We're going after car body plants and the integrators who equip them. They need a floor-standing six-axis robot arm, delivered on its own floor plate with an adhesive metering head fitted, and strong enough to go over to panel handling later. That means 150 kg at 2.2 m, measured to the wrist centre, with the load's centre up to 200 mm in front of the tool face and 200 mm off its axis. The 150 kg includes the head. Axes 1 to 3 should do at least 80°/s, the wrist 100°/s, and the whole arm should turn 150° each way. Gluing is done nozzle down, tilted by 40° at most, and the bead must land within 1 mm of where it was taught. We plan on 1,000 a year.

It lives in a body shop, so IP54, and ISO 10218-1 applies. An emergency stop must hold every joint, and one person must be able to free each joint by hand control. It has to remember its joint positions for five years unplugged. The foot has to fit in a 1.6 m circle, and everything together has to stay under 1.5 t for the customers' hoists.

Some things are fixed. The tool face is ISO 9409-1-160-11-M12. The head weighs about 40 kg; its back plate is 200 mm square, with four M10 threads on a 246 mm circle and two 8 mm dowel holes on a 170 mm circle. Its two conduits are 54 and 40 mm thick and pull with up to 150 N each. The cabinet gives six 400 V drive outputs and 24 V. We have the usual shops for this trade: machining, gear cutting, sheet metal, welding, assembly and electronics, plus suppliers for forgings, castings of every kind, extrusions, plastics, rubber and drives.

## Design

**1. What the load asks of each joint**

The tool's centre lies hypot(400, 200) = 447 mm from the wrist centre. I estimate the lower arm at 150 kg, the arm housing with its drives at 210 kg and the wrist at 110 kg; these are still to be weighed.

- Axis 2, stretched level: (150 × 2.33 + 110 × 1.73 + 210 × 0.98 + 150 × 0.49) × 9.81 = 8,000 N m.
- Axis 3: (150 × 1.36 + 110 × 0.76) × 9.81 = 2,800 N m.
- Axes 4 and 5: 150 × 9.81 × 0.447 = 660 N m, and about 30 N m for the tilting part itself.
- Axis 6: 150 × 9.81 × 0.2 = 290 N m.
- Axis 1 lifts nothing. It only accelerates.

**2. Where the 2.2 m comes from**

The shoulder stands 320 mm forward of axis 1 and 680 mm up. The lower arm is 975 mm long. The forearm line lies 200 mm above axis 3 and is 887 mm long. Reach is 320 + 975 + hypot(200, 887) = 2,204 mm.

A counterweight 0.8 m behind the shoulder would need 8,000 / (9.81 × 0.8) = 1,020 kg, which breaks the 1.5 t limit. The shoulder drive therefore holds the arm alone.

**3. A one-sided lower arm**

A fork round the frame would need a second shoulder bearing where motor 2 wants to be. I hang the arm on one side, on the reducer's own bearings, and put the motor on the other side, in line. The price is torsion, so the arm is a hollow iron box of about 270 × 187 mm with 10 mm walls. At the drive's 17,500 N m peak it sees about 17.5 × 10⁶ / 661,000 = 26 MPa in bending. Stiffness sets its size.

**4. Drives, joint by joint**

Axes 1, 2, 3 and 6 get bought cycloidal reducers, which take the tilting load in their own bearings.

| Axis | Needed, N m | Rated / peak, N m | Speed | Motor speed |
|---|---|---|---|---|
| 1 | acceleration | 3,100 / 7,800 | 100°/s | 3,090 rpm |
| 2 | 8,000 | 8,400 / 17,500 | 90°/s | 3,900 rpm |
| 3 | 2,800 | 4,900 / 12,000 | 90°/s | 3,015 rpm |
| 4, 5 | 690 | 740 / 1,900 | 150, 120°/s | 1,510, 1,210 rpm |
| 6 | 290 | 410 / 1,000 | 190°/s | 3,990 rpm |

Motor 2 gives 36 × 260 × 0.9 = 8,420 N m. Sixteen M12 screws on a 348 mm circle hold its reducer: 16 × 70 kN × 0.15 × 0.174 m = 29 kN m by friction.

**5. A wrist that leaves room for cables**

Motors 5 and 6 could sit behind the elbow and drive through nested shafts, but those would fill the forearm. In the wrist the two weigh 15 kg and cost 15 × 9.81 × 1.7 = 250 N m at axis 2. I accept that and keep the forearm hollow.

Axes 4 and 5 each have a spur train of the same gears, which sets the motor beside the cable way: 152/16 × 108/17 = 60.35:1. The teeth are hobbed in tempered 42CrMo4 and nitrided. Nitriding needs no quench, so the wheels keep their shape and the flanks need no grinding. With 0.05 mm of play in each mesh, the joint has 1.6 minutes of arc at most.

Five 10 mm dowels on an 80 mm circle carry the motor's peak into the tube shaft: 2,090 / (5 × 0.04 × 78.5) = 133 MPa. The limit for these unhardened ISO 2338 pins is still to be worked out.

The tube shaft runs in two taper roller bearings whose middles are 348 mm apart. The wrist housing is aluminium, because each kilogram there costs 17 N m at the shoulder. Warm aluminium lets go of steel bearing rings, so screwed rings clamp both tilt bearings.

**6. Twelve cables across moving joints**

- Axis 1: they rise through a 100 mm guide tube in the hollow reducer and twist there.
- Axis 2: the eight cables that go on pass outside the shoulder, from a clamp on the frame to a clip inside the hollow lower arm.
- Axis 3: its reducer is solid, so the harness crosses outside in a free bight. An outrigger holds it in the one sector that the lower arm never sweeps.
- Axis 4: the four cables for motors 5 and 6 run through the tube shaft.
- Axis 5: motor 6's leads lie in a free coil under the wrist cover.
- The head's conduits slide in clamps on a bracket above the elbow.

**7. Stopping, freeing and remembering**

Every motor has a brake that closes when current fails. Six buttons, each sunk in a well, open one brake each from a separate 24 V supply. A pin and lug end axis 1 just beyond 170°; the pin bends in a crash and is renewed, for which frame and base must be parted. A bend of 30° takes up 2.7 kJ; the loaded arm at full stretch and speed carries about 3.0 kJ, so the pin would bend by about 33°, which is to be tested. Polyurethane dampers end axes 2, 3 and 5. The controller ends axes 4 and 6.

The position memory draws 0.15 mA from 17 Ah: 113,000 hours, or 13 years before self-discharge.

**8. Holding it to the floor**

When axis 2 swings the upright arm at its peak torque, I estimate that the arm also pushes on the shoulder with 10 kN, 0.745 m above the floor. The overturning moment is then 17.5 + 10 × 0.745 + 620 × 9.81 × 0.32 / 1,000 = 27 kN m. Six M20 anchors on a 1,190 mm circle see up to 4 × 27 / (6 × 1.19) = 15 kN each, before the weight helps. The plate is 1,300 mm across and 25 mm thick. Four pads carry the feet, and eight M24 bolts hold them.

**How the pieces are made, at 1,000 a year**

- Base, frame, lower arm, arm housing, tube shaft and tilt housing: ductile iron, sand-cast. Cores give the hollows. The castings need draft, and 3 mm of stock on machined faces.
- Wrist housing: A356, sand-cast with cores.
- Gear, wrist and motor covers: A356, gravity die cast, with 2° of draft or more.
- Gears: turned, hobbed and nitrided. Pinion seats are ground before hobbing, wheel bores after nitriding.
- Trunnions, flange, sleeves and stop pin: turned.
- Connection box and brackets: cut sheet and plate, bent where needed.
- Tool plates: milled aluminium. Lead drum: moulded PA6. Gaskets: die cut.
- Bought: motors, reducers, bearings, seals, dampers, connectors, clamps, battery and metering head.

**Order of assembly**

1. Anchor the floor plate; set the pads on their dowels.
2. Join frame, reducer 1, stop pin and base. Bolt them down and fit the connection box.
3. Fit motor 1, reducer 2, motor 2 and the lower arm.
4. Build the arm housing on a bench with tube shaft, gears and drives 3 and 4; bolt it to the lower arm.
5. Build the wrist on a bench with drives 5 and 6; screw it to the tube shaft.
6. Lay the harness; fit wrist cover, flange, brackets, plates and head.

For service, every gearbox has a filler and a drain plug, and every motor is held by four screws. Pairs of gauge holes reset the zero of axes 1 to 5; axis 6 has an index plate.

**Check against the brief**

- 150 kg at 2.2 m: reach met, 2,204 mm. Without the conduits, the holding torque isn't shown until the parts are weighed, with only 5% in hand at axis 2 and 7% at axes 4 and 5. With a full load and the conduits pulling the worst way it is missed: axes 4 and 5 each need up to 690 + 150 × (0.42 + 0.37) = 810 N m, and so stronger drives.
- Speeds: met as joint speeds, at least 90°/s and 120°/s. Lifting the full load stretched out at 90°/s takes 8,000 × 1.57 / 0.9 = 14 kW from a 6 kW motor, so only briefly; the motor's torque curve and heat are to be worked out, then tested.
- Turn of 150° each way: met by the arm, 170°; whether the conduits follow that far is to be worked out from their length, and tested.
- Nozzle tilt of 40°: met. The controller allows 45° with the conduits fitted, so the wrist's full range is for the bare robot.
- Bead within 1 mm: to be tested. Play in axis 5 alone moves the nozzle by 0.00046 × 743 = 0.34 mm, and no sensor sits on the output side to see it. All joints' play and the arm's sag must be added up before release.
- IP54 and ISO 10218-1: to be tested, the latter after a risk assessment.
- Emergency stop and release by hand: provided; brake holding to be tested, once the maker confirms 8,000 / 260 = 31 N m for motor 2's brake. Axes 2 and 3 sink when freed, so the arm needs a prop.
- Five years of memory: met by calculation, using 6.6 of 17 Ah.
- Foot in a 1.6 m circle: met, 1.44 m over the panel connectors, without the cabinet's plugs.
- Under 1.5 t: 1,265 kg by estimate, to be weighed.
- Tool face, the head's hole pattern and the conduits' sizes: met, with eleven M12 on 160 mm, four M10 on 246 mm, two 8 mm dowels on 170 mm, and clamps of 54 and 40 mm.
- Cabinet: the six motors use its six outputs; whether these give 60 A at peak must be asked.

Still open: the large gears' flanks reach an estimated 850 MPa rated and 1,360 MPa at peak. The peak is more than nitrided 42CrMo4 endures for ever, so they need a life calculation and an endurance test. The tube shaft's seal runs on ground iron that isn't hardened, and may wear a groove; the track must be hardened or sleeved.

design.py (build123d, millimetres) builds the pieces and their assembly, and ends with product, the parts list, where each made piece names the folder of its shop programs. Its other words: bodies: what moves as one, the first standing still; joins: how the copies of a body hold; joints: a tree, each at 0 in the pose drawn; couples: gears, screws, belts and cables; cables: drawn only; order: each copy with the way it comes from, and how far; show: about six seconds of the product at work; stands: false if it is held, hung or bolted down; mounted: what a wall, door or bench holds; yearly: how many are made in a year; spec: the ratings, loads, sizes and flows of such a product; drives: what moves each axis; tools: tool points with their payload. Part 1 of 5:

FILE: design.py
"""Six-axis industrial robot, 150 kg at 2.2 m, on its floor plate and with an adhesive metering head."""
import math
from dataclasses import dataclass, replace
from functools import cache

from build123d import *


# Each link has its own frame: x forward, y to the robot's left, z up, in the zero pose.

# ---------------------------------------------------------------- axes
SHOULDER_X, SHOULDER_Z = 320, 680
ARM_LENGTH, ELBOW_RISE, FOREARM_LENGTH, FLANGE_X = 975, 200, 887, 200
POSE = {1: 0, 2: 25, 3: 2, 4: 6, 5: -25, 6: -5}
RANGE = {1: (-170, 170), 2: (-65, 140), 3: (-180, 70), 4: (-300, 300), 5: (-130, 130), 6: (-300, 300)}
OVERRUN = {2: 1, 3: 1, 5: 0.5}  # degrees from the end of a range to its damper

# ---------------------------------------------------------------- shop standards
STOCK, DRAFT, LEAD_IN = 3, 1.5, 1
DIE_STOCK, DIE_DRAFT = 2, 2.5
PILOT_PLAY, WIDE_PLAY, PRESS, LIGHT_PRESS = 0.04, 0.08, 0.04, 0.02
PITCH = {3: 0.5, 4: 0.7, 5: 0.8, 6: 1, 8: 1.25, 10: 1.5, 12: 1.75, 16: 2, 24: 3}
CLEARANCE = {3: 3.4, 4: 4.5, 5: 5.5, 6: 6.6, 8: 9, 10: 11, 12: 13.5, 16: 17.5}
KEY_SIZE = {3: 2.5, 4: 3, 5: 4, 6: 5, 8: 6, 10: 8, 12: 10, 16: 14}
OIL_PLUG, OIL_PLUG_PITCH, OIL_PLUG_LENGTH = 14, 1.5, 10  # DIN 906: it seals in its thread
CLINCH = {4: (5.4, 7.9), 5: (6.4, 8.7)}  # shank and body of the self-clinching nuts
SQUEEZE, GROOVE_WIDTH = 0.2, 1.25  # of an O ring's cord
PLUG_THREAD = 6
SEAL_LEAD = 3  # length to height of the cone that leads a seal's lip onto its track, DIN 3760
GAUGE_D, GAUGE_DEPTH, GAUGE_4_ANGLE = 8, 6, 140
X, Y, Z = Vector(1, 0, 0), Vector(0, 1, 0), Vector(0, 0, 1)

# ---------------------------------------------------------------- floor plate and base
PLATE_D, PLATE_T = 1300, 25
ANCHOR_CIRCLE, ANCHOR_D, GROUT_CIRCLE, GROUT_D = 1190, 20, 1020, 70
PAD_LENGTH, PAD_WIDTH, PAD_T = 356, 120, 40
PAD_DOWEL, PAD_DOWEL_AT, PAD_DOWEL_DEPTH = (12, 40), 85, 17
FOOT_INNER, FOOT_OUTER, FOOT_T, GUSSET_T = 172, 340, 32, 20
FOOT_PIN_HOLE = (326, 308)
FOOT_CIRCLE, FOOT_PAIR = 752, 15
SLEEVE_D, SLEEVE_BORE = 35, 25
BASE_R, BASE_RIM, BASE_ROOF, BASE_SEAT, BASE_NECK_R = 318, 138, 125, 160, 212
NOTCH_X, NOTCH_WIDTH, NOTCH_FLOOR = 250, 136, 40
RIB_COUNT, RIB_TOP = 24, 148
TUNNEL_END, TUNNEL_WIDTH, TUNNEL_HEIGHT = -455, 396, 130
WINDOW_WIDTH, WINDOW_HEIGHT, WINDOW_Z = 290, 92, 66
STOP_RADIUS, STOP_PIN_D, STOP_PIN_LENGTH = 242, 44, 102
STOP_SPIGOT, STOP_LUG_X, STOP_LUG_WIDTH, STOP_LUG_FOOT, STOP_LUG_TOP = 50, (-300, -222), 38, 110, 185
SUMP_DEPTH, DRAIN_RADIUS, DRAIN_WALL, DRAIN_Z = 9, 70, (284, 312), 85
GUIDE_D, GUIDE_BORE, GUIDE_FOOT, GUIDE_LENGTH = 110, 100, 130, 260
BOX_END, BOX_WIDTH, BOX_FLOOR, BOX_HEIGHT, BOX_LIP = -664, 490, 4, 124, 50
SHEET, SHEET_BEND, BRACKET_T, BRACKET_BEND = 3, 5, 6, 6
LID_TAB, LID_TAB_INSET = (20, 20, 8), 30
BASE_CLIP_AT = (-240, 0, 120)
PANEL_WIDTH = 460
BOX_BAR, BOX_SEAL_T, LID_SEAL_WIDTH = 12, 2, 20
ENTRY, ENTRY_RIM, ENTRY_PITCH = (272, 50), 7, 22
POWER_INLET_Y, SIGNAL_INLET_Y, INLET_DEPTH = -120, 0, 22
BOARD_T, STANDOFF, BOARD_INSET = 1.6, 10, 5
MEASURING_BOARD, MEASURING_BOARD_AT = (100, 150), (-555, 70)
RELEASE_BOARD, RELEASE_BOARD_AT = (110, 50), (-555, 195)
BUTTON_Y, BUTTON_PITCH, BUTTON_D, BUTTON_THREAD, BUTTON_DEPTH = 120, 32, 16, 15, 33
BUTTON_GUARD, BUTTON_WELL = (132, 76, 10), 22
BATTERY, BATTERY_AT = (104, 66, 38), (-555, -180)

# ---------------------------------------------------------------- frame
FRAME_FOOT, FRAME_R, DECK_Z, MOTOR_1_Z = 255, 226, 365, 380
MOTOR_1_OFFSET, MOTOR_1_ANGLE, MOTOR_1_BOSS_R = 186, 144, 118
SHOULDER_R, SHOULDER_FACE, MOTOR_2_Y = 203, -22, 135
SHOULDER_PORT_R, SHOULDER_PORT_ANGLE, SHOULDER_PAD_ANGLE = 138, 75, 40
SHOULDER_PILOT, SHOULDER_STOP = 63, [(196, -132, 3), (231, -132, 3), (234, 0), (231, 30, 8), (196, 30)]
# z, x from, x to, y from, y to, corner radius on the right and on the left
COLUMN = [(253, 70, 285, -105, 120, 50, 70), (300, 50, 385, -90, 190, 45, 85), (350, 45, 445, -62, 214, 35, 70),
          (400, 75, 470, -40, 216, 22, 50), (448, 110, 488, -24, 208, 14, 40), (474, 130, 497, -21, 150, 14, 24),
          (540, 135, 513, -20, 112, 14, 14), (600, 130, 518, -20, 86, 14, 14), (660, 128, 516, -20, 52, 14, 14)]
COLUMN_ROOM = [(302, 120, 355, -68, 148, 25, 40), (350, 100, 426, -46, 152, 25, 30), (400, 102, 453, -25, 152, 14, 20),
               (445, 132, 470, -10, 145, 6, 20), (480, 150, 482, -7, 125, 5, 14), (545, 150, 498, -7, 94, 5, 8)]
COLUMN_RIB, COLUMN_RIB_X = [(10, 430), (192, 430), (192, 462, 10), (140, 548, 60), (72, 660, 10), (10, 660)], (452, 476)
RECESS, RECESS_Y = [(135, 330, 30), (385, 330, 50), (405, 452, 20), (150, 452, 20)], 168
CABLE_CLIP_AT = (335, RECESS_Y, 405)
HOOP_D, HOOP_BEND, HOOP_X, HOOP_BOSS_R, HOOP_BOSS = 18, 40, 20, 21, 36
HOOP = [(125, 360), (125, 560), (56, 720), (118, 902), (15, 902)]
HARNESS_CLAMP_AT, HARNESS_RING_Z, HARNESS_ARM_T = (150, -310), 490, 10

# ---------------------------------------------------------------- lower arm
HUB_R, HUB_WALL, ARM_WALL = 168, 35, 10
# z, y from, y to, x from, x to, corner radius
BEAM = [(-125, -200, -150, -92, 92, 14), (-85, -232, -150, -126, 126, 18), (-45, -296, -150, -137, 137, 22),
        (15, -327, -150, -138, 138, 22), (300, -343, -156, -135, 135, 22), (480, -356, -165, -135, 135, 22),
        (640, -370, -166, -135, 135, 22), (800, -385, -168, -138, 138, 22), (975, -392, -170, -146, 146, 24),
        (1055, -380, -170, -120, 120, 24), (1105, -345, -170, -62, 62, 22)]
BEAM_ROOM = [(60, -319, -161, -127, 127, 13), (300, -333, -166, -125, 125, 13), (480, -346, -175, -125, 125, 13), (640, -360, -176, -125, 125, 13),
             (800, -375, -178, -128, 128, 13), (975, -381, -180, -134, 134, 14), (1050, -369, -180, -109, 109, 14), (1088, -346, -180, -68, 68, 14)]
SCOOP_Z = 752
GUARD_R, GUARD_T, GUARD_FROM, GUARD_TO, GUARD_Y = 192, 36, 50, 119, -30
ELBOW_STOP_R, ELBOW_STOP_Y, ELBOW_RIB = 194, -182, (-124, -112)
SIDE_OPENING, SIDE_OPENING_Z, SIDE_HOLES = (62, 92), 390, (126, 164)
FRONT_DAMPER_AT = (141, -318, 570)
ARM_CLIP_Y, ARM_CLIP_WALL = -328, 22
ARM_BUFFER, SHOULDER_DAMPER = (50, 50, 20), (GUARD_T, 100, 45)
ELBOW_DAMPER, WRIST_DAMPER = (36, 60, 30), (40, 24, 14)

# ---------------------------------------------------------------- arm housing and tube shaft
ELBOW_R, ELBOW_FACE, MOTOR_3_Y = 174, -215, -95
BARREL_R, BARREL_FRONT = 110, 70
MOTOR_4_X, MOTOR_4_ANGLE, GEAR_4_X, CASE_RIM, RIM_WIDTH = -300, -20, -323, -361, 16
GEAR_CASE = [(-159, 28, 158), (338, 28, 30), (354, 232, 30), (135, 372, 30), (-159, 372, 158)]
LIFTING_LUG = [(150, 335, 9), (262, 275, 9), (270, 335, 9), (200, 362, 12)]
LUG_RECESS_AT, LUG_RECESS_ANGLE, LUG_RECESS = (232, 329), -30, (52, 14, 8)
TOP_PAD_Z, PLATE_LUG_Z = 322, -140
TUBE_R, TUBE_FLANGE_X, TUBE_FLANGE_R, TUBE_FLANGE_T, TUBE_PILOT, TUBE_SEAL_D, TUBE_BORE = 96, 400, 123, 25, 180, 170, 52
SPIGOT = 6
FRONT_BEARING, FRONT_BEARING_X = (140, 190, 32), 22  # taper roller bearing 32928
MAIN_BEARING = (100, 140, 25)  # taper roller bearing 32920
DRIVE_BEARING = (100, 140, 16)  # crossed roller bearing
SUPPORT_BEARING = (70, 110, 20)  # ball bearing 6014-2RS
LAY_BEARING, LAY_CONE = (25, 52, 16.25), 15  # taper roller bearing 30205
GUIDE_SEAL, TUBE_SEAL, SLEEVE_SEAL, DRIVE_SEAL = (GUIDE_D, 130, 12), (TUBE_SEAL_D, 200, 12), (60, 75, 8), (110, 130, 8)

# ---------------------------------------------------------------- spur gears of axes 4 and 5
# module, teeth and profile shift
MOTOR_GEAR, LAY_GEAR, PINION_GEAR, OUTPUT_GEAR = (1.25, 16, 0.3), (1.25, 152, -0.3), (2.5, 17, 0.3), (2.5, 108, -0.3)
NITRIDED_HRC, NITRIDE_DEPTH = 55, {MOTOR_GEAR[0]: 0.2, PINION_GEAR[0]: 0.35}  # the case's depth by the module, to ISO 6336-5 ME
# The second mesh runs at bored centres, and its pinion shaft is hobbed to the measured wheel and centres; the first is set by shifting the motor.
# Each has 0.03 to 0.05 of play, together 1.6 minutes of arc at the joint at most.
PRESSURE_ANGLE, BACKLASH = 25, 0.02
LAY_CENTRE = OUTPUT_GEAR[0] * (PINION_GEAR[1] + OUTPUT_GEAR[1]) / 2
MOTOR_CENTRE = LAY_CENTRE + LAY_GEAR[0] * (MOTOR_GEAR[1] + LAY_GEAR[1]) / 2
# Heights in a train count from the outer face of the output wheel's bearing.
MOTOR_FACE_Z, RIM_Z, CASE_FLOOR_Z, LAY_Z, SPACER_LENGTH = GEAR_4_X - MOTOR_4_X, GEAR_4_X - CASE_RIM, 1, -12, 24
OUTPUT_WIDTH, OUTPUT_HUB, OUTPUT_HUB_D, OUTPUT_WEB, OUTPUT_RIM_D, OUTPUT_CIRCLE = 40, 4, 110, 20, 232, 80
LAY_WIDTH, LAY_SEAT_D, LAY_TEETH_FROM, LAY_TEETH_TO, LAY_LENGTH = 20, 32, 38, 82, 99
LAY_BOSS_D, PULLER_RELIEF = 80, (46, 3)
WHEEL_DOWEL, WHEEL_DOWEL_COUNT, WHEEL_SCREW_ANGLE = (10, 24), 5, 23  # a screw on each side of each dowel
SHIM = (42, 51.9, 1)  # DIN 988, chosen in steps of 0.05 to preload a pinion shaft's bearings
KEY, KEY_DEPTH, KEY_Z = (10, 8, 18), 5, 27  # DIN 6885
PINION_KEY, PINION_KEY_DEPTH, PINION_KEY_Z = (5, 5, 20), 3, -19  # DIN 6885
SHANK_D, SHANK_LENGTH, PINION_NECK, PINION_WIDTH = 17, 32, 2, 22
CABLE_SLEEVE_BORE, CABLE_SLEEVE_LENGTH = 50, 58

# ---------------------------------------------------------------- wrist
WRIST_REAR = TUBE_FLANGE_X - FOREARM_LENGTH
# x, y from, y to, z from, z to, corner radius
WRIST_BODY = [(-470, -121, 121, -121, 121, 116), (-425, -126, 123, -126, 126, 116), (-375, -132, 124, -127, 127, 96),
              (-310, -136, 123, -125, 125, 66), (-240, -137, 121, -121, 121, 50), (-170, -137, 120, -116, 116, 46)]
WRIST_ROOM = [(-455, -100, 100, -100, 100, 95), (-425, -112, 111, -114, 114, 105), (-375, -110, 112, -116, 116, 88),
              (-335, -102, 110, -115, 115, 68), (-268, -100, 108, -111, 111, 50)]
FORK_Y, SUPPORT_BOSS_Y, DRIVE_BOSS_Y, BEARING_Y, COVER_Y = 111, 85, 90, 120, 128
CHEEK_RIM = -BEARING_Y - RIM_Z
THROAT = [(260, -200), (260, 200), (-306, 200), (-180, 50, 45), (-180, -50, 45), (-306, -200)]
GEAR_CHEEK = [(158, -158, 156), (158, 172, 157), (-180, 143, 120), (-345, 80, 50), (-345, -80, 50), (-205, -124, 100), (-104, -124, 70), (-45, -158, 150)]
SLIM_CHEEK = [(95, -84, 93), (95, 84, 93), (-205, 122, 200), (-354, 106, 62), (-354, -106, 62), (-205, -122, 200)]
COVER_HEIGHT, COVER_WALL, COVER_BUMP, GASKET_T = 28, 5, 12, 1
BUMP = [(-205, -94, 30), (-205, 94, 30), (-334, 83, 46), (-334, -83, 46)]
BUMP_RAMP_X, BUMP_RAMPS = -165, [((-72, 66), -222), ((-4, 66), -201)]  # its foot; z from and to, and x of the top, of each step
CHEEK_RIB, CHEEK_RIB_SECTION = ((-210, 126), (-158, 82)), (16, 8)
TILT_FACE, SUPPORT_SIDE, DRIVE_SIDE, TILT_REAR, MOTOR_6_X = 108, 82, 87, -45, 62
EAR_X, EAR_Y, EAR_Z, WRIST_STOP_Y = 88, -95, 70, -82
ROLL_PORT_X, ROLL_PORT_R, ROLL_PORT_ANGLES = 81, 107.5, (120, 270)
DRIVE_SEAL_Y, CLAMP_RING, CLAMP_CIRCLE, CLAMP_NIP = 92, (128, 164, 4), 151, 0.1
SUPPORT_RING, SUPPORT_CIRCLE, SUPPORT_BOSS_R = (102, 132, 3), 122, 74
SUPPORT_BORE, GROMMET_T, LEAD_PITCH, LEAD_X, LEAD_BEND = 36, 14, 16, -7, (25, 19)
LEAD_GLAND, LEAD_GROOVE = (14, 10), (36, 66)  # across and reach of the angled glands; width and floor of their groove
COIL_R, COIL_Y, COIL_GRIP, COIL_WRAP = 50, (144, 136), (-43, -27), 235
COIL, COIL_FRONT = [(52, 0, 84), (0, 65, 168), (-92, 26, -116), (-79, -50, -44)], 64  # along, across and heading of the free coil
DRUM_LEG, DRUM_WALL, DRUM_HEIGHT, DRUM_BORE = 9, 2, 29, 44
LEAD_CLIP, LEAD_CLIP_R = (12, 11, 19.5), 76
LEAD_BLOCK, LEAD_BLOCK_X, LEAD_BLOCK_Z, LEAD_SOCKET_PITCH = (18, 64, 22), -183, -60, 24
CORNER_CORD, CORNER_CHAMFER = 1.5, 2  # an O ring in the chamfer of a spigot
FLANGE_D, FLANGE_T, FLANGE_WEB = 200, 37, 16
FLANGE_CIRCLE, FLANGE_PILOT, FLANGE_DOWEL = 160, 100, 12  # ISO 9409-1-160-11-M12
INDEX_ANGLE, INDEX_PLATE, INDEX_X = 15, (28, 28, 1.5), 130
TOOL_DOWEL, CARRIER_DOWEL_R = (8, 20), 62

# ---------------------------------------------------------------- tool and dress pack
ADAPTER_SIZE, ADAPTER_T, CARRIER_T = 200, 22, 28
HEAD_X = ADAPTER_T + CARRIER_T
DOSER_AT, GUN_AT = (118, 40), (72, 135)
HEAD_BOX_X, HEAD_BOX_Y = (175, 255), (-30, 100)
HOSE_PLATE_Y, HOSE_PLATE_T, HOSE_PLATE_BEND, HOSE_FOOT, HOSE_SKEW = 74, 6, 10, (-215, -39, -70), 10
HOSE_PLATE = [(-39, 367, 10), (-19, 391, 20), (-19, 466, 20), (-53, 630, 15), (-430, 623, 30), (-537, 592, 15), (-537, 527, 15), (-486, 413, 20), (-215, 400, 8)]
LARGE_HOSE, SMALL_HOSE, HOSE_Y = 54, 40, 128
LARGE_CLAMPS, SMALL_CLAMPS = [(-192, 565), (-502, 562)], [(-47, 435), (-375, 445)]
VALVE_BLOCKS = [(-114, 588), (-307, 586)]
STRAP_AT, STRAP_WIDTH, STRAP_PITCH = (425, 72, 558), 30, (LARGE_HOSE + SMALL_HOSE) / 2 + 1
CUFF_X, CUFF_Y, CUFF_Z, CUFF_LENGTH, CUFF_TILT = 60, 20, {LARGE_HOSE: 328, SMALL_HOSE: 270}, 70, 15
CABLE_PLATE_X, CABLE_PLATE_Y, CABLE_PLATE_FOOT, CABLE_PLATE_LIP = 50, (-80, 170), -312, -30
USER_SOCKETS = [(-5, -262), (25, -272)]
BRACKET_CLIP_AT = (85, -24)
HARNESS_ANGLE, COVER_CLIP_R, BARREL_CLIP_X, BARREL_CLIP_R = 130, 118, -150, 118  # the wrist's cables along the barrel
# Seen from the arm housing, the lower arm leaves one sector free over the whole range of axis 3. The outrigger holds the harness in its middle
OUTRIGGER_ANGLE = 90 + sum(RANGE[3]) / 2
OUTRIGGER_R, OUTRIGGER_WIDTH, OUTRIGGER_Y, OUTRIGGER_LEG = 218, 36, -410, 60
USER_BRACKET_X, USER_BRACKET_Y, USER_PLUG_Z = 170, -92, (368, 348)

ORANGE = "#f47a12 paint"


# ================================================================ sketches and solids
def polar(radius, angle):
    return radius * math.cos(math.radians(angle)), radius * math.sin(math.radians(angle))


def on(way, x=0, y=0, z=0):
    """The plane through a point that looks along way."""
    return Plane((x, y, z), x_dir=Y if abs(way.X) > 1e-6 else X, z_dir=way)


def ring(at, circle, count, first=None):
    """Points on a bolt circle."""
    first = 180 / count if first is None else first
    return [at.from_local_coords((*polar(circle / 2, first + k * 360 / count), 0)) for k in range(count)]


def outline(points):
    """A face through corners (u, v), or (u, v, radius) where they are rounded."""
    spots, runs = [Vector(*p[:2]) for p in points], []
    for k, corner in enumerate(spots):
        radius = points[k][2] if len(points[k]) > 2 else 0
        if radius:
            a, b = (spots[k - 1] - corner).normalized(), (spots[(k + 1) % len(spots)] - corner).normalized()
            half = math.acos(a.dot(b)) / 2
            leg = radius / math.tan(half)
            runs.append([corner + a * leg, corner + (a + b).normalized() * (radius / math.sin(half) - radius), corner + b * leg])
        else:
            runs.append([corner])
    edges = []
    for run, following in zip(runs, runs[1:] + runs[:1]):
        if len(run) == 3:
            edges.append(Edge.make_three_point_arc(*run))
        edges.append(Edge.make_line(run[-1], following[0]))
    return Face(Wire(edges))


def inset(points, by):
    """An anticlockwise outline moved inward."""
    spots, moved = [Vector(*p[:2]) for p in points], []
    for k, corner in enumerate(spots):
        a = Z.cross(corner - spots[k - 1]).normalized()
        b = Z.cross(spots[(k + 1) % len(spots)] - corner).normalized()
        spot = corner + (a + b) * (by / (1 + a.dot(b)))
        moved.append((spot.X, spot.Y, max(points[k][2] - math.copysign(1, a.cross(b).Z) * by, 3)))
    return moved


def oblong(u0, u1, v0, v1, radius=0):
    return [(u0, v0, radius), (u1, v0, radius), (u1, v1, radius), (u0, v1, radius)]


def centred_oblong(length, width, radius=0):
    return oblong(-length / 2, length / 2, -width / 2, width / 2, radius)


def square(size, radius):
    return centred_oblong(size, size, radius)


def octagon(size, across_corners, radius):
    a, b = size / 2, across_corners / math.sqrt(2) - size / 2
    return [(u, v, radius) for u, v in ((a, -b), (a, b), (b, a), (-b, a), (-a, b), (-a, -b), (-b, -a), (b, -a))]


def turned(profile, at=Plane.XY):
    """A profile (radius, height) revolved about the plane's normal."""
    with BuildPart() as solid:
        revolve(Plane.XZ * outline(profile), Axis.Z)
    return at * solid.part.solid()


def rod(d, start, end, at=Plane.XY):
    return Solid.make_cylinder(d / 2, end - start, at.offset(start))


def bush(bore, d, start, end, at=Plane.XY):
    return turned(oblong(bore / 2, d / 2, start, end), at)


def block(points, at, height, edge=0, taper=0):
    """An outline extruded from a plane, with draft and a rounded top edge."""
    with BuildPart() as solid:
        extrude(outline(points), height, dir=Z, taper=taper)
        if edge:
            fillet(solid.faces().sort_by(Axis.Z)[-1].edges(), edge)
    return at * solid.part.solid()


def brick(x, y, z, edge=0):
    with BuildPart() as solid:
        with Locations((x[0], y[0], z[0])):
            Box(x[1] - x[0], y[1] - y[0], z[1] - z[0], align=Align.MIN)
        if edge:
            fillet(solid.edges(), edge)
    return solid.part.solid()


def even(rows, count):
    """Rows at even steps, on curves that pass through the given ones and never overshoot them."""
    steps = [math.hypot(b[0] - a[0], max(abs(v - u) for u, v in zip(a[1:5], b[1:5]))) for a, b in zip(rows, rows[1:])]
    rates = [[(v - u) / h for u, v in zip(a, b)] for a, b, h in zip(rows, rows[1:], steps)]
    slopes = [rates[0], *([2 * p * q / (p + q) if p * q > 0 else 0 for p, q in zip(a, b)] for a, b in zip(rates, rates[1:])), rates[-1]]
    for i in range(count):
        s, k = i * sum(steps) / (count - 1), 0
        while k < len(steps) - 1 and s > steps[k]:
            s, k = s - steps[k], k + 1
        t, h = s / steps[k], steps[k]
        yield [(1 + 2 * t) * (1 - t) ** 2 * a + t * (1 - t) ** 2 * h * p + t * t * (3 - 2 * t) * b + t * t * (t - 1) * h * q
               for a, b, p, q in zip(rows[k], rows[k + 1], slopes[k], slopes[k + 1])]


def lofted(rows, at, count=16):
    """A flowing body along the plane's normal. Its sides have draft both ways from the parting, at v = 0."""
    wires, slope = [], math.tan(math.radians(DRAFT))
    for s, u0, u1, v0, v1, *radii in even(rows, count):
        low, high = -v0 * slope, v1 * slope
        corners = [(u0, 0), (u0 + low, v0, radii[0]), (u1 - low, v0, radii[0]), (u1, 0), (u1 - high, v1, radii[-1]), (u0 + high, v1, radii[-1])]
        wires.append(at.offset(s) * outline(corners).outer_wire())
    return Solid.make_loft(wires)


def flipped(points):
    """The same outline as the plane that looks the other way sees it."""
    return [(p[0], -p[1], *p[2:]) for p in reversed(points)]


def radial(radius, angle, side, y):
    """A plane through the y axis, at an angle from x toward z. It looks on round the axis for side 1, and back for side -1."""
    (x, z), (way_x, way_z) = polar(radius, angle), polar(1, angle + side * 90)
    return Plane((x, y, z), x_dir=(x, 0, z), z_dir=(way_x, 0, way_z))


def arc_bar(section, start, end):
    """A section (radius, y) swept round the y axis between two such angles."""
    with BuildPart() as bar:
        revolve(Plane.XY * outline(section), -Axis.Y, end - start)
    return bar.part.rotate(Axis.Y, -start)


def stop_angles(axis):
    return RANGE[axis][0] - OVERRUN[axis], RANGE[axis][1] + OVERRUN[axis]


def tip_d(module, teeth, shift):
    return module * (teeth + 2 + 2 * shift)


def gear_outline(module, teeth, shift):
    """Involute teeth, the first on +x."""
    pitch_r, tip_r, pressure = module * teeth / 2, tip_d(module, teeth, shift) / 2, math.radians(PRESSURE_ANGLE)
    base_r, root_r = pitch_r * math.cos(pressure), tip_r - 2.25 * module
    thickness = module * (math.pi / 2 + 2 * shift * math.tan(pressure)) - BACKLASH
    steps = 6 if teeth < 30 else 2
    low, high = (math.sqrt(max(r * r - base_r * base_r, 0)) for r in (root_r, tip_r))
    radii = [math.hypot(base_r, low + (high - low) * k / steps) for k in range(steps + 1)]

    def roll(r):
        angle = math.acos(min(base_r / r, 1))
        return math.tan(angle) - angle

    def flank(r, k, side):
        half = thickness / (2 * pitch_r) + roll(pitch_r) - roll(r)
        return Vector(*polar(r, k * 360 / teeth + side * math.degrees(half)))

    edges = []
    for k in range(teeth):
        for side in (-1, 1):
            edges += [Edge.make_three_point_arc(*(flank(r, k, side) for r in radii[n:n + 3])) for n in range(0, steps, 2)]
            if base_r > root_r:
                edges.append(Edge.make_line(flank(root_r, k, side), flank(base_r, k, side)))
        edges += [Edge.make_line(flank(tip_r, k, -1), flank(tip_r, k, 1)), Edge.make_line(flank(root_r, k, 1), flank(root_r, k + 1, -1))]
    return Face(Wire(edges))


def chamfered(steps, edge=LEAD_IN):
    """The outside of a shaft from its steps (diameter, from, to), with a lead-in at both ends; a negative edge gives a bore."""
    points = [(d / 2, z) for d, start, end in steps for z in (start, end)]
    (r0, z0), (r1, z1) = points[0], points[-1]
    return [(r0 - edge, z0), (r0, z0 + abs(edge)), *points[1:-1], (r1, z1 - abs(edge)), (r1 - edge, z1)]


def seal_sleeve(d, seat, length):
    """The outside of a tube that is pressed in over its seat; the rest is a seal's track, hardened and ground."""
    tight = d / 2 + PRESS
    return [(tight - CORNER_CHAMFER, 0), (tight, CORNER_CHAMFER), (tight, seat), (d / 2, seat), (d / 2, length - 2.5 * SEAL_LEAD), (d / 2 - 2.5, length)]


# ================================================================ machined features
@dataclass
class Seat:
    """A round face or bore. Its floor lies on the plane, and the metal between the diameters core and d is cut away above it."""
    name: str
    at: Plane
    d: float
    core: float
    height: float = STOCK
    fit: bool = False  # finish-bored, with a lead-in at the mouth

    def cutters(self):
        r, h = self.d / 2, self.height
        wall = [(r, h - LEAD_IN), (r + LEAD_IN + 0.2, h + 0.2)] if self.fit else [(r, h + 0.2)]
        return [turned([(0, 0), (r, 0), *wall, (0, h + 0.2)], self.at)]


@dataclass
class Land:
    """A flat face: all metal inside the outline is cut away above the plane."""
    name: str
    at: Plane
    points: list
    height: float = STOCK

    def cutters(self):
        return [block(self.points, self.at, self.height + 0.2)]


@dataclass
class Holes:
    """Holes that enter at the points and go in against way: drilled through, tapped, reamed, or spot-faced from above the points."""
    name: str
    way: Vector
    points: list
    d: float
    depth: float
    kind: str = "through"
    pitch: float = 0
    point: float = 140
    run_out: float = 3  # pitches of plain hole under a thread

    @property
    def drill(self):
        return {"tapped": round(self.d - self.pitch + 0.01, 1), "reamed": round(self.d - (0.1 if self.d < 13 else 0.5), 1)}.get(self.kind, self.d)

    @property
    def drill_depth(self):
        """To the drill's tip."""
        return round(self.depth + {"tapped": self.run_out * self.pitch, "reamed": 2}.get(self.kind, 0.5) + self.cone, 1)

    @property
    def cone(self):
        return self.drill / 2 / math.tan(math.radians(self.point / 2))

    def cutters(self):
        r, core, tip = self.d / 2, self.drill / 2, self.drill_depth
        if self.kind == "spot":
            profile = oblong(0, r, 0, self.depth)
        elif self.kind == "through":
            profile = oblong(0, r, -self.depth - 0.4, 0.5)
        elif self.kind == "reamed":
            profile = [(0, -tip), *[(core, self.cone - tip)] * (r - core > 0.1), (r, self.cone - tip), (r, 0.5), (0, 0.5)]
        else:
            profile = [(0, -tip), (core, self.cone - tip), (core, -self.depth), (r, -self.depth), (r, 0.5), (0, 0.5)]
        cutter = turned(profile)
        return [Plane(p, z_dir=self.way) * cutter for p in self.points]


@dataclass
class Screws:
    """Socket cap screws of class 12.9, set with thread locker. The points lie in the joint face, and the heads stand grip above it along way."""
    name: str
    way: Vector
    points: list
    m: int
    length: int
    grip: float

    def moved(self, at):
        return replace(self, way=at.from_local_coords(self.way) - at.origin, points=[at.from_local_coords(p) for p in self.points])

    @property
    def heads(self):
        return [Vector(p) + self.way * self.grip for p in self.points]

    @property
    def tapped(self):
        return Holes(self.name, self.way, self.points, self.m, self.length - self.grip + 2 * PITCH[self.m], "tapped", PITCH[self.m])

    @property
    def clear(self):
        return Holes(self.name, self.way, self.heads, CLEARANCE[self.m], self.grip)

    @property
    def clear_from_joint(self):
        return Holes(self.name, -self.way, self.points, CLEARANCE[self.m], self.grip)

    def spot(self, height):
        return Holes(self.name, self.way, self.heads, math.ceil(1.5 * self.m + 2), height, "spot")


def machine(features):
    """Cuts the features from the part that is being built."""
    passes = []  # cutters that lie apart are taken together
    for cutter in (cutter for feature in features for cutter in feature.cutters()):
        box = cutter.bounding_box(optimal=False)
        free = next((cuts for cuts in passes if all(max(*(box.min - other.max), *(other.min - box.max)) > 0.1 for _, other in cuts)), None)
        if free is None:
            passes.append(free := [])
        free.append((cutter, box))
    for cuts in passes:
        add([cutter for cutter, _ in cuts], mode=Mode.SUBTRACT, clean=False)


def bore(name, mouth, d, depth, core=None):
    return Seat(name, mouth.offset(-depth), d, d - 2 * STOCK if core is None else core, depth, fit=True)


def bearing_seat(name, mouth, bearing, depth, core=None, grip=1.5 * PRESS):
    """For the outer ring: P7 on the large taper roller bearings, M7 or N7 on the others."""
    return bore(name, mouth, round(bearing[1] - grip, 2), depth, core)


def oil_ports(way, points, depth):
    return Holes("oil plugs", way, points, OIL_PLUG, depth, "tapped", OIL_PLUG_PITCH)


def dowel_holes(way, points, dowel, slip=False, play=0.02):
    """For half a dowel each: tight in the piece that keeps it, a slip fit in the other, or without play a push fit, H7 on m6."""
    return Holes("dowels", way, points, dowel[0] + play * slip, dowel[1] / 2 + slip, "reamed")


def gauge_hole(way, *point):
    """One on each side of a joint. A two-pin gauge enters the pair at the axis's zero, where the resolver's turn count is set"""
    return Holes("gauge hole", way, [point], GAUGE_D, GAUGE_DEPTH, "reamed", point=118)


@dataclass(frozen=True)
class Fitting:
    """A round plug or hose fitting, screwed in at z = 0. An angled one swivels, and its lead leaves along x."""
    thread: int
    pitch: float
    body: int
    length: int
    reach: int = 0

    @property
    def mouth(self):
        return on(X, self.reach, 0, self.length - self.body / 2) if self.reach else on(Z, z=self.length)

    def socket(self, at, depth=PLUG_THREAD + 3):
        return Holes("socket", at.z_dir, [at.origin], self.thread, depth, "tapped", self.pitch)


# Power and resolver plugs differ in size, so that neither fits the other's socket.
LARGE_PLUG, WRIST_PLUG, SMALL_PLUG = Fitting(32, 1.5, 44, 52, 75), Fitting(16, 1.5, 21, 30, 38), Fitting(12, 1, 15, 20)
STRAIGHT_PLUG = replace(WRIST_PLUG, length=40, reach=0)
PANEL_SOCKETS = {WRIST_PLUG: Fitting(20, 1.5, 22, 4), SMALL_PLUG: Fitting(16, 1.5, 18, 4)}
DRAIN_ELBOW, DRAIN_NIPPLE = Fitting(OIL_PLUG, OIL_PLUG_PITCH, 19, 34, 28), Fitting(OIL_PLUG, OIL_PLUG_PITCH, 19, 26)


# ================================================================ bought drives
@dataclass(frozen=True)
class Motor:
    """AC servo motor with brake and resolver: flange face on z = 0, shaft toward -z. Its inside is"""
    title: str
    size: int
    corner: int
    across_corners: int
    pilot: int
    circle: int
    m: int
    screw_length: int
    flange_t: int
    length: int
    cover_height: int
    shaft: int
    shaft_length: int
    kilograms: float
    pilot_play: float = 0

    @property
    def screws(self):
        return Screws("motor screws", Z, ring(Plane.XY, self.circle, 4), self.m, self.screw_length, self.flange_t)

    @property
    def cover_screws(self):
        return Screws("cover screws", Z, ring(Plane.XY.offset(self.length), self.across_corners - 16, 4), 4, self.cover_height, self.cover_height - 6)

    @property
    def section(self):
        return octagon(self.size, self.across_corners, 8)

    @property
    def stator_d(self):
        return min(self.size, self.across_corners) - 20

    @property
    def seal(self):
        return self.shaft, MOTOR_SEAL_D[self.shaft], MOTOR_SEAL_WIDTH

    @property
    def bearing_z(self):
        return self.at(3), self.at(68)

    @property
    def brake_z(self):
        return self.at(75)

    @property
    def resolver_z(self):
        return self.at(91)

    def at(self, per_cent):
        return round(self.length * per_cent / 100)


LARGE_MOTOR = Motor("AC servo motor 400 V 5 kW, 30 N m, 80 peak, 4000 rpm at most, 150 flange, with 24 V brake, resolver and shaft seal", 150, 10, 166, 130, 185, 10, 100, 82, 280, 25, 32, 50, 25)
SHOULDER_MOTOR = Motor("AC servo motor 400 V 6 kW, 36 N m, 80 peak, 4000 rpm at most, 160 flange, with 24 V brake, resolver and shaft seal", 160, 10, 178, 130, 200, 10, 100, 82, 290, 20, 32, 50, 29)
WRIST_MOTOR = Motor("AC servo motor 400 V 2 kW, 13 N m, 36 peak, 2000 rpm at most, 136 flange, with 24 V brake, resolver and shaft seal", 136, 32, 128, 110, 145, 8, 30, 18, 190, 20, 28, 26, 11, 0.4)
SMALL_MOTOR = Motor("AC servo motor 400 V 1.2 kW, 4 N m, 12 peak, 4500 rpm at most, 90 flange, with 24 V brake, resolver and shaft seal", 90, 20, 88, 80, 100, 6, 20, 11, 150, 16, 16, 26, 4)
MOTOR_FLUTE_R, MOTOR_FLUTE_PITCH, MOTOR_SEAM_X = 5, 24, -40
# A lip seal to DIN 3760 in each motor's spigot keeps the gear oil from its bearings and its dry brake
MOTOR_SEAL_D, MOTOR_SEAL_WIDTH, MOTOR_SEAL_AT = {16: 28, 28: 40, 32: 45}, 7, on(-Z, z=3)
PLUG_BOSS, PLUG_BOSS_Y, PLUG_SPACING = (62, 32, 3), -22, 30
PLUG_BOSS_AT = on(Z, 0, PLUG_BOSS_Y, WRIST_MOTOR.length + WRIST_MOTOR.cover_height + PLUG_BOSS[2])
# The power socket and the resolver socket: in the case, or in the cover. Motor 6 has two leads instead.
CASE_SOCKETS = {motor: [(on(X, motor.size / 2, 0, motor.length - back), plug) for back, plug in ((75, LARGE_PLUG), (32, SMALL_PLUG))] for motor in (LARGE_MOTOR, SHOULDER_MOTOR)}
COVER_SOCKETS = [(on(Z, *PLUG_BOSS_AT.origin + X * side * PLUG_SPACING / 2), plug) for side, plug in ((1, WRIST_PLUG), (-1, SMALL_PLUG))]
TERMINAL, TERMINAL_Y = (24, 10, 8), 38
TERMINALS = [on(Z, at.origin.X, TERMINAL_Y, WRIST_MOTOR.length) for at, _ in COVER_SOCKETS]
PINION_SCREW = Screws("pinion screw", Z, [(0, 0, -SHANK_LENGTH)], 5, 70, SHANK_LENGTH + PINION_NECK + PINION_WIDTH)
SHAFT_END = on(-Z, z=-WRIST_MOTOR.shaft_length)
LEAD_MOUTHS = [on(-Z, (SMALL_MOTOR.size + LEAD_GLAND[0]) / 2, side * LEAD_PITCH / 2, MOTOR_6_X - LEAD_X + LEAD_BEND[0]) for side in (1, -1)]


@dataclass(frozen=True)
class Reducer:
    """Two-stage cycloidal reducer: the pin housing's flange seats on z = 0, the motor lies toward +z. Its inside is"""
    title: str
    ratio: float
    flange_d: int
    body_d: int
    circle: int
    count: int
    m: int
    screw_length: int
    flange_t: int
    output: int
    rear: int
    carrier_circle: int
    carrier_count: int
    carrier_m: int
    carrier_screw_length: int
    carrier_grip: int
    spigot_d: int
    hollow: int
    crank_radius: int
    sun_r: int
    planet_t: int
    kilograms: float

    @property
    def case_screws(self):
        return Screws("pin housing screws", -Z, ring(Plane.XY, self.circle, self.count), self.m, self.screw_length, self.flange_t)

    @property
    def carrier_screws(self):
        points = ring(Plane.XY.offset(-self.output), self.carrier_circle, self.carrier_count)
        return Screws("carrier screws", -Z, points, self.carrier_m, self.carrier_screw_length, self.carrier_grip)

    @property
    def ring_d(self):
        return round(0.9 * self.body_d)

    @property
    def carrier_d(self):
        return round(0.8 * self.body_d)

    @property
    def crank_d(self):
        return round(0.09 * self.body_d)

    def at(self, per_cent):
        return round((self.output + self.rear) * per_cent / 100) - self.output


MOTOR_O_RING, REDUCER_O_RING = (2, -2), (3, 3.5)  # cord and height
FACE_O_RING = (190, 3)  # outside and cord: it shuts the oil of the hollow reducer in, inside the carrier screws
RING_PINS, ECCENTRIC = 40, 1.5
REDUCER_1 = Reducer("hollow cycloidal reducer 3100 N m with centre gear and pinion", 43, 430, 370, 402, 16, 12, 50, 30, 95, 20, 220, 12, 16, 60, HUB_WALL, 170, 120, 115, 72, 18, 76)
REDUCER_2 = Reducer("cycloidal reducer 8400 N m, 260:1", 260, 370, 325, 348, 16, 12, 45, 25, 85, 92, 200, 18, 16, 60, HUB_WALL, 160, 0, 81, 24, 18, 82)
REDUCER_3 = Reducer("cycloidal reducer 4900 N m, 201:1", 201, 325, 282, 304, 16, 12, 45, 25, 50, 55, 170, 12, 16, 60, HUB_WALL, 130, 0, 70, 24, 16, 46)
REDUCER_6 = Reducer("cycloidal reducer 410 N m, 126:1", 126, 216, 190, 203, 24, 6, 25, 14, 55, 8, 76, 8, 10, 30, FLANGE_WEB, 50, 0, 47, 13, 8, 10)
PINION_1_R, PINION_1_Z, PINION_1_T = 35, 45, 22
CENTRE_BEARING, CENTRE_BEARING_Z = (120, 150, 16), 75  # ball bearing 61824
CARRIER_6_DOWEL = dowel_holes(-Z, [(0, -CARRIER_DOWEL_R, -REDUCER_6.output)], TOOL_DOWEL)

# Where the drives sit, each in the frame of the link that holds it.
REDUCER_1_AT = on(Z, z=FRAME_FOOT)
REDUCER_2_AT = on(Y, SHOULDER_X, SHOULDER_FACE, SHOULDER_Z)
REDUCER_3_AT = on(Y, y=ELBOW_FACE)
REDUCER_6_AT = on(-X, TILT_FACE)
CARRIER_2_AT = on(Y, y=SHOULDER_FACE)
CARRIER_3_AT = on(Y, 0, ELBOW_FACE, ARM_LENGTH)
TRAIN_AT = {4: Plane((GEAR_4_X, 0, ELBOW_RISE), x_dir=(0, *polar(1, MOTOR_4_ANGLE)), z_dir=-X), 5: Plane((0, -BEARING_Y, 0), x_dir=-X, z_dir=-Y)}
_, MOTOR_4_Y, MOTOR_4_Z = TRAIN_AT[4].from_local_coords((MOTOR_CENTRE, 0, 0))
MOTOR_AT = {
    1: Plane((*polar(MOTOR_1_OFFSET, MOTOR_1_ANGLE), MOTOR_1_Z), x_dir=polar(-1, MOTOR_1_ANGLE), z_dir=Z),
    2: Plane((SHOULDER_X, MOTOR_2_Y, SHOULDER_Z), x_dir=-X, z_dir=Y),
    3: on(Y, y=MOTOR_3_Y),
    4: on(X, MOTOR_4_X, MOTOR_4_Y, MOTOR_4_Z),
    5: on(Y, -MOTOR_CENTRE, -BEARING_Y - MOTOR_FACE_Z),
    6: on(-X, MOTOR_6_X),
}
MOTORS = {1: LARGE_MOTOR, 2: SHOULDER_MOTOR, 3: LARGE_MOTOR, 4: WRIST_MOTOR, 5: WRIST_MOTOR, 6: SMALL_MOTOR}


def o_ring_groove(outer, cord, z):
    half = GROOVE_WIDTH * cord / 2
    return bush(outer - 2 * (1 - SQUEEZE) * cord, outer + 1, z - half, z + half)


def make_motor_case(motor):
    journal, room, spigot = motor.shaft, motor.stator_d / 2, motor.pilot - motor.pilot_play
    with BuildPart() as case:
        add(block(square(motor.size, motor.corner), Plane.XY, motor.flange_t))
        add(block(motor.section, Plane.XY, motor.length))
        add(turned([(0, -4), (spigot / 2 - 0.5, -4), (spigot / 2, -3.5), (spigot / 2, 0), (0, 0)]))
        add(o_ring_groove(motor.pilot, *MOTOR_O_RING), mode=Mode.SUBTRACT)
        add(turned([(0, -4), (journal / 2 + 0.5, -4), (journal / 2 + 0.5, motor.at(3)), (journal, motor.at(3)), (journal, motor.at(11)),
                    (room, motor.at(11)), (room, motor.at(67)), (journal, motor.at(67)), (journal, motor.at(75)), (room, motor.at(75)),
                    (room, motor.at(90)), (journal, motor.at(90)), (journal, motor.length), (0, motor.length)]), mode=Mode.SUBTRACT)
        add(rod(motor.seal[1], 0, MOTOR_SEAL_WIDTH, MOTOR_SEAL_AT), mode=Mode.SUBTRACT)
        machine([motor.screws.clear, motor.cover_screws.tapped])
        for at, plug in CASE_SOCKETS.get(motor, []):
            add(rod(plug.thread, -plug.socket(at).depth, 1, at), mode=Mode.SUBTRACT)
        if motor is SHOULDER_MOTOR:
            with BuildSketch(Plane.XY.offset(motor.length)):
                with PolarLocations(motor.across_corners / 2 + 2, 4, 45), GridLocations(0, MOTOR_FLUTE_PITCH, 1, 2):
                    Circle(MOTOR_FLUTE_R)
                with Locations((MOTOR_SEAM_X, motor.size / 2)):
                    Rectangle(3, 3)
            extrude(amount=motor.flange_t - motor.length, mode=Mode.SUBTRACT)
        if motor is SMALL_MOTOR:
            d, reach = LEAD_GLAND
            for mouth in LEAD_MOUTHS:
                add([turned([(0, -d / 2 - 2), (d / 2, -d / 2 - 2), (d / 2, d / 2, 1), (0, d / 2)], on(X, *mouth.offset(-reach).origin)), rod(d - 3, -reach, 0, mouth)])
    return case.part


def make_motor_stator(motor):
    inner, outer = round(0.3 * motor.stator_d), motor.stator_d / 2
    with BuildPart() as stator:
        add(bush(2 * inner, 2 * outer, motor.at(21), motor.at(57)))
        add(turned(oblong(inner + 2, outer - 3, motor.at(13), motor.at(65), 3)))
    return stator.part


def shaft_key(motor, start, end):
    return brick((0, motor.shaft / 2 + 3), (-motor.shaft / 8, motor.shaft / 8), (start, end))


def keyway_top(d, key, depth):
    """From the axis to the back of a hub's keyway, DIN 6885."""
    return d / 2 + key[1] - depth + 0.3


def keyway(d, key, depth, start, end):
    return brick((0, keyway_top(d, key, depth)), (-key[0] / 2, key[0] / 2), (start, end))


def make_motor_rotor(motor):
    with BuildPart() as rotor:
        add(rod(motor.shaft, -motor.shaft_length, motor.at(99)))
        add(rod(2 * round(0.3 * motor.stator_d) - 2, motor.at(21), motor.at(57)))
        if motor is WRIST_MOTOR:
            add(rod(SHANK_D, -SHANK_LENGTH, 0, SHAFT_END), mode=Mode.SUBTRACT)
            add(SHAFT_END * keyway(SHANK_D, PINION_KEY, PINION_KEY_DEPTH, -SHANK_LENGTH, 0), mode=Mode.SUBTRACT)
            machine([PINION_SCREW.moved(SHAFT_END).tapped])
        else:
            add(shaft_key(motor, 2 - motor.shaft_length, -8))
    return rotor.part


def make_ring(inner, outer, width, edge=0.5):
    with BuildPart() as piece:
        with BuildSketch(Plane.XZ) as section:
            with Locations((inner / 2, 0)):
                Rectangle((outer - inner) / 2, width, align=Align.MIN)
            chamfer(section.vertices(), edge)
        revolve()
    return piece.part


def make_o_ring(outer, cord):
    """The squeezed cord is oval; it is drawn round, as thick as its groove is deep"""
    fitted = (1 - SQUEEZE) * cord
    with BuildPart() as piece:
        Torus((outer - fitted) / 2, fitted / 2)
    return piece.part


def make_motor_bearing(motor):
    return make_ring(motor.shaft + 0.1, 2 * motor.shaft, motor.at(6))


def make_motor_brake(motor):
    return make_ring(motor.shaft + 1, motor.stator_d, motor.at(14))


def make_motor_resolver(motor):
    return make_ring(motor.shaft + 1, 2 * motor.shaft, motor.at(7))


def make_pin_housing(reducer):
    r, flange, front = reducer.body_d / 2, reducer.flange_d / 2, reducer.at(4)
    with BuildPart() as case:
        add(turned([(reducer.ring_d / 2, front), (r, front, 2), (r, -reducer.flange_t), (flange, -reducer.flange_t, 1), (flange, 0), (r, 0),
                    (r, reducer.rear - 1), (r - 1, reducer.rear), (reducer.ring_d / 2, reducer.rear)]))
        add(o_ring_groove(reducer.body_d, *REDUCER_O_RING), mode=Mode.SUBTRACT)
        with BuildSketch(Plane.XY.offset(reducer.at(42))):
            with PolarLocations(reducer.ring_d / 2, RING_PINS):
                Circle(reducer.crank_d / 6)
        extrude(amount=reducer.at(74) - reducer.at(42))
        machine([reducer.case_screws.clear])
    return case.part


def make_carrier(reducer):
    with BuildPart() as carrier:
        add(rod(reducer.carrier_d, -reducer.output, reducer.at(41)))
        add(turned([(0, -SPIGOT + 1), (reducer.spigot_d / 2 - 1, -SPIGOT + 1), (reducer.spigot_d / 2, -SPIGOT + 2), (reducer.spigot_d / 2, 0), (0, 0)],
                   Plane.XY.offset(-reducer.output)))
        with BuildSketch(Plane.XY.offset(reducer.at(41))):
            with PolarLocations(reducer.crank_radius, 3, 60):
                Circle(reducer.crank_d * 0.8)
        extrude(amount=reducer.at(76) - reducer.at(41))
        add(rod(reducer.carrier_d, reducer.at(76), reducer.rear))
        with BuildSketch(Plane.XY.offset(reducer.at(36))):
            with PolarLocations(reducer.crank_radius, 3):
                Circle(reducer.crank_d / 2)
        extrude(amount=reducer.rear - reducer.at(36), mode=Mode.SUBTRACT)
        if reducer.hollow:
            outer, cord = FACE_O_RING
            Hole(reducer.hollow / 2)
            add(bush(outer - 2 * GROOVE_WIDTH * cord, outer, -reducer.output, (1 - SQUEEZE) * cord - reducer.output), mode=Mode.SUBTRACT)
        else:
            add(rod(2 * reducer.sun_r + 1, reducer.at(76), reducer.rear), mode=Mode.SUBTRACT)
        machine([reducer.carrier_screws.tapped, *[CARRIER_6_DOWEL] * (reducer is REDUCER_6)])
    return carrier.part


def make_cycloid_disc(reducer):
    """One lobe fewer than the ring has pins; the lobes stand just clear of the pins"""
    lobes, pin = RING_PINS - 1, reducer.crank_d / 6
    tip = reducer.ring_d / 2 - pin - ECCENTRIC - 0.3
    with BuildPart() as disc:
        with BuildSketch():
            Circle(tip)
            with PolarLocations(tip + 1.6 * pin - 2 * ECCENTRIC, lobes):
                Circle(1.6 * pin, mode=Mode.SUBTRACT)
            Circle(max(reducer.hollow / 2 + 4, reducer.sun_r), mode=Mode.SUBTRACT)
            with PolarLocations(reducer.crank_radius, 3):
                Circle(reducer.crank_d * 0.75 + 0.1, mode=Mode.SUBTRACT)
            with PolarLocations(reducer.crank_radius, 3, 60):
                Circle(reducer.crank_d * 0.8 + 2 * ECCENTRIC, mode=Mode.SUBTRACT)
        extrude(amount=reducer.at(57) - reducer.at(43))
    return disc.part


def make_crankshaft(reducer):
    """With its two eccentrics and its planet gear, a plain disc whose size doesn't give the ratio"""
    with BuildPart() as crank:
        add(rod(reducer.crank_d - 0.1, reducer.at(36), reducer.rear + 2))
        for place in disc_places(reducer):
            add(rod(reducer.crank_d * 1.5, 0, reducer.at(57) - reducer.at(43), Plane(place)))
        add(rod(2 * (reducer.crank_radius - reducer.sun_r) - 1, reducer.rear + 2, reducer.rear + 2 + reducer.planet_t))
    return crank.part


def disc_places(reducer):
    return [Pos(ECCENTRIC, 0, reducer.at(43)), Pos(-ECCENTRIC, 0, reducer.at(59))]


def make_input_gear(reducer, motor, motor_z):
    """Keyed, and shrunk on the motor's shaft at 150 C to spare the motor's bearings; its nose reaches into the carrier's centre hole."""
    with BuildPart() as gear:
        add(rod(2 * reducer.sun_r, reducer.rear - 4, motor_z - 10))
        add(rod(motor.shaft - LIGHT_PRESS, motor_z - motor.shaft_length, motor_z), mode=Mode.SUBTRACT)
        add(shaft_key(motor, motor_z - motor.shaft_length, motor_z), mode=Mode.SUBTRACT)
    return gear.part

def make_centre_gear():
    with BuildPart() as gear:
        add(rod(2 * REDUCER_1.sun_r, REDUCER_1.rear + 0.1, PINION_1_Z))
        add(rod(REDUCER_1.hollow - 0.1, 0, PINION_1_Z))
        add(rod(2 * (MOTOR_1_OFFSET - PINION_1_R) - 1, PINION_1_Z, PINION_1_Z + PINION_1_T))
        add(rod(CENTRE_BEARING[0] + 10, PINION_1_Z, CENTRE_BEARING_Z))
        add(rod(CENTRE_BEARING[0] - 0.1, PINION_1_Z, CENTRE_BEARING_Z + CENTRE_BEARING[2] - 1))
        Hole(GUIDE_D / 2 + 1)
    return gear.part


def make_axis_1_pinion():
    foot = FRAME_FOOT + PINION_1_Z - MOTOR_1_Z
    with BuildPart() as gear:
        add(rod(2 * PINION_1_R, foot, foot + PINION_1_T))
        add(rod(48, foot, -10))
        add(rod(LARGE_MOTOR.shaft - LIGHT_PRESS, -LARGE_MOTOR.shaft_length, 0), mode=Mode.SUBTRACT)
        add(shaft_key(LARGE_MOTOR, -LARGE_MOTOR.shaft_length, 0), mode=Mode.SUBTRACT)
    return gear.part


# ================================================================ motor connection covers
def motor_cover_body(motor):
    length, width, height = PLUG_BOSS
    with BuildPart() as body:
        add(block(motor.section, Plane.XY.offset(motor.length - DIE_STOCK), motor.cover_height + DIE_STOCK, 3, DIE_DRAFT))
        if motor is WRIST_MOTOR:
            add(block(centred_oblong(length, width, width / 2 - 1), PLUG_BOSS_AT.offset(-height - 1), height + 1, 1, 10))
    return body.part


def motor_cover_room(motor):
    with BuildPart() as room:
        add(block(inset(motor.section, 5), Plane.XY.offset(motor.length - DIE_STOCK - 1), motor.cover_height + DIE_STOCK - 5, 2, DIE_DRAFT))
        for point in motor.cover_screws.points:
            add(turned([(0, -4), (6, -4), (7.5, motor.cover_height), (0, motor.cover_height)], Plane(point)), mode=Mode.SUBTRACT)
    return room.part


def motor_cover_features(motor):
    features = [Land("joint face", on(-Z, z=motor.length), square(motor.size + 120, 30), DIE_STOCK), motor.cover_screws.clear_from_joint, motor.cover_screws.spot(7)]
    if motor is WRIST_MOTOR:
        features += [PANEL_SOCKETS[plug].socket(at, 13) for at, plug in COVER_SOCKETS]
    return features


def make_motor_cover(motor):
    with BuildPart() as cover:
        add(motor_cover_body(motor))
        add(motor_cover_room(motor), mode=Mode.SUBTRACT)
        machine(motor_cover_features(motor))
    return cover.part


def make_large_motor_cover():
    return make_motor_cover(LARGE_MOTOR)


def make_shoulder_motor_cover():
    return make_motor_cover(SHOULDER_MOTOR)


def make_wrist_motor_cover():
    return make_motor_cover(WRIST_MOTOR)


def make_small_motor_cover():
    return make_motor_cover(SMALL_MOTOR)


# ================================================================ floor plate and base
DIAGONALS = (45, 135, 225, 315)
FOOT_BOLTS = [polar(FOOT_CIRCLE / 2, angle + side * FOOT_PAIR / 2) for angle in DIAGONALS for side in (-1, 1)]
SLEEVED_BOLTS = FOOT_BOLTS[::4]
PAD_RADIUS, PAD_HOLE = polar(FOOT_CIRCLE / 2, FOOT_PAIR / 2)
PADS = [Rot(0, 0, angle - 90) * Pos(0, PAD_RADIUS, PLATE_T) for angle in DIAGONALS]
PAD_DOWELS = [(pad * Pos(side * PAD_DOWEL_AT, 0, 0)).position for pad in PADS for side in (-1, 1)]
ANCHORS = ring(Plane.XY, ANCHOR_CIRCLE, 6, 13)
GROUT_HOLES = ring(Plane.XY, GROUT_CIRCLE, 8)
EARTH_SCREW = Screws("earth screw", Z, [(*polar(620, -80), PLATE_T)], 8, 12, 2)
PLATE_HOLES = [Holes("foot bolts", Z, [(*p, PLATE_T) for p in FOOT_BOLTS], 24, PLATE_T + 6, "tapped", PITCH[24]), EARTH_SCREW.tapped,
               Holes("dowels", Z, PAD_DOWELS, PAD_DOWEL[0], PAD_DOWEL_DEPTH, "reamed")]


def make_floor_plate():
    with BuildPart() as plate:
        with BuildSketch():
            Circle(PLATE_D / 2)
            with Locations(ANCHORS):
                Circle(ANCHOR_D / 2 + 3, mode=Mode.SUBTRACT)
            with Locations(GROUT_HOLES):
                Circle(GROUT_D / 2, mode=Mode.SUBTRACT)
        extrude(amount=PLATE_T)
        machine(PLATE_HOLES)
    return plate.part


PAD_FEATURES = [*[bore("sleeve bore", on(-Z, side * PAD_HOLE), SLEEVE_D, PAD_T + 0.5, 0) for side in (-1, 1)],
                replace(dowel_holes(-Z, [(side * PAD_DOWEL_AT, 0, 0) for side in (-1, 1)], PAD_DOWEL, slip=True), depth=PAD_DOWEL[1] - PAD_DOWEL_DEPTH + 1)]


def make_pad():
    with BuildPart() as pad:
        with BuildSketch():
            Rectangle(PAD_LENGTH, PAD_WIDTH)
        extrude(amount=PAD_T)
        machine(PAD_FEATURES)
    return pad.part


GUIDE_SLEEVE = (SLEEVE_BORE, SLEEVE_D - PILOT_PLAY, PAD_T + FOOT_T - 0.3, LEAD_IN)
GUIDE_TUBE = (seal_sleeve(GUIDE_D, BASE_SEAT - SUMP_DEPTH - GUIDE_FOOT, GUIDE_LENGTH), chamfered([(GUIDE_BORE, 0, GUIDE_LENGTH)], -LEAD_IN))


def make_guide_sleeve():
    return make_ring(*GUIDE_SLEEVE)


def make_guide_tube():
    return make_turned(*GUIDE_TUBE)


CARRIER_1_SCREWS = REDUCER_1.carrier_screws.moved(REDUCER_1_AT)
# The oil of axis 1 drains from the sump under the carrier, through a hose to a plug in the wall
DRAIN_ELBOW_AT, DRAIN_NIPPLE_AT = Plane((0, -DRAIN_RADIUS, BASE_ROOF), x_dir=-Y, z_dir=-Z), on(Y, 0, -DRAIN_WALL[0], DRAIN_Z)
DRAIN_PORT = oil_ports(-Y, [(0, -DRAIN_WALL[1], DRAIN_Z)], DRAIN_WALL[1] - DRAIN_WALL[0] + 4)
BOX_SCREWS = Screws("box screws", -X, [(TUNNEL_END, y, WINDOW_Z + z) for y in (-161, 161) for z in (-35, 35)], 8, 16, SHEET)
BOX_EARTH_SCREW = Screws("earth screw", -X, [(TUNNEL_END, -161, WINDOW_Z)], 8, 16, SHEET + EARTH_SCREW.grip)
CLIP_SCREW = Screws("clip screw", Z, [(0, 0, 0)], 6, 16, 6)
SHORT_CLIP_SCREW = replace(CLIP_SCREW, length=12)
CLIP_EYE, BASE_CLIP = 29, on(-Z, *BASE_CLIP_AT)
BASE_FEATURES = [
    Land("underside", on(-Z), square(1100, 50)),
    CARRIER_1_SCREWS.spot(STOCK + 1),
    Seat("reducer seat", on(Z, z=BASE_SEAT), 2 * BASE_NECK_R + 10, GUIDE_BORE),
    bore("carrier pilot", on(Z, z=BASE_SEAT), REDUCER_1.spigot_d, SUMP_DEPTH, GUIDE_BORE),
    bore("guide tube seat", on(Z, z=BASE_SEAT - SUMP_DEPTH), GUIDE_D, BASE_SEAT - SUMP_DEPTH - GUIDE_FOOT, GUIDE_BORE),
    CARRIER_1_SCREWS.clear_from_joint,
    Holes("drain", -Z, [DRAIN_ELBOW_AT.origin], 26, STOCK + 1, "spot"),
    replace(DRAIN_ELBOW.socket(DRAIN_ELBOW_AT, BASE_SEAT - SUMP_DEPTH - BASE_ROOF + 4), name="drain"),
    Holes("foot bolts", Z, [(*p, FOOT_T) for p in FOOT_BOLTS], 46, STOCK, "spot"),
    Holes("foot bolts", Z, [(*p, FOOT_T) for p in FOOT_BOLTS if p not in SLEEVED_BOLTS], 28, FOOT_T),
    *[bore("sleeve bore", on(-Z, *p), SLEEVE_D, FOOT_T + 2.5, 0) for p in SLEEVED_BOLTS],
]
# Ten holes through the rim hold the casting on the mill, and are plugged afterwards
BASE_FIXTURE_HOLES = Holes("fixture holes", Z, [p for p in ring(on(Z, z=BASE_RIM + 2), 540, 12, 0) if abs(p.Y) > NOTCH_WIDTH / 2], CLEARANCE[6], 18)
BASE_JIG_HOLES = [BOX_SCREWS.tapped, BOX_EARTH_SCREW.tapped, CLIP_SCREW.moved(BASE_CLIP).tapped, DRAIN_PORT, gauge_hole(-Y, 0, 9 - BASE_R, BASE_ROOF),
                  Holes("jacking screws", Z, ring(on(Z, z=FOOT_T + 2), 870, 4), 12, FOOT_T + 6, "tapped", PITCH[12]),
                  Holes("pin holes", Z, [(u * FOOT_PIN_HOLE[0], v * FOOT_PIN_HOLE[1], FOOT_T + 2) for u in (-1, 1) for v in (-1, 1)], 8, FOOT_T + 6)]


def base_notch(grow=0):
    half = NOTCH_WIDTH / 2 + grow
    return block(oblong(NOTCH_X - grow, 420, -half, half, 18 + grow), on(-Z, z=BASE_SEAT), BASE_SEAT - NOTCH_FLOOR + grow, 8, 2)
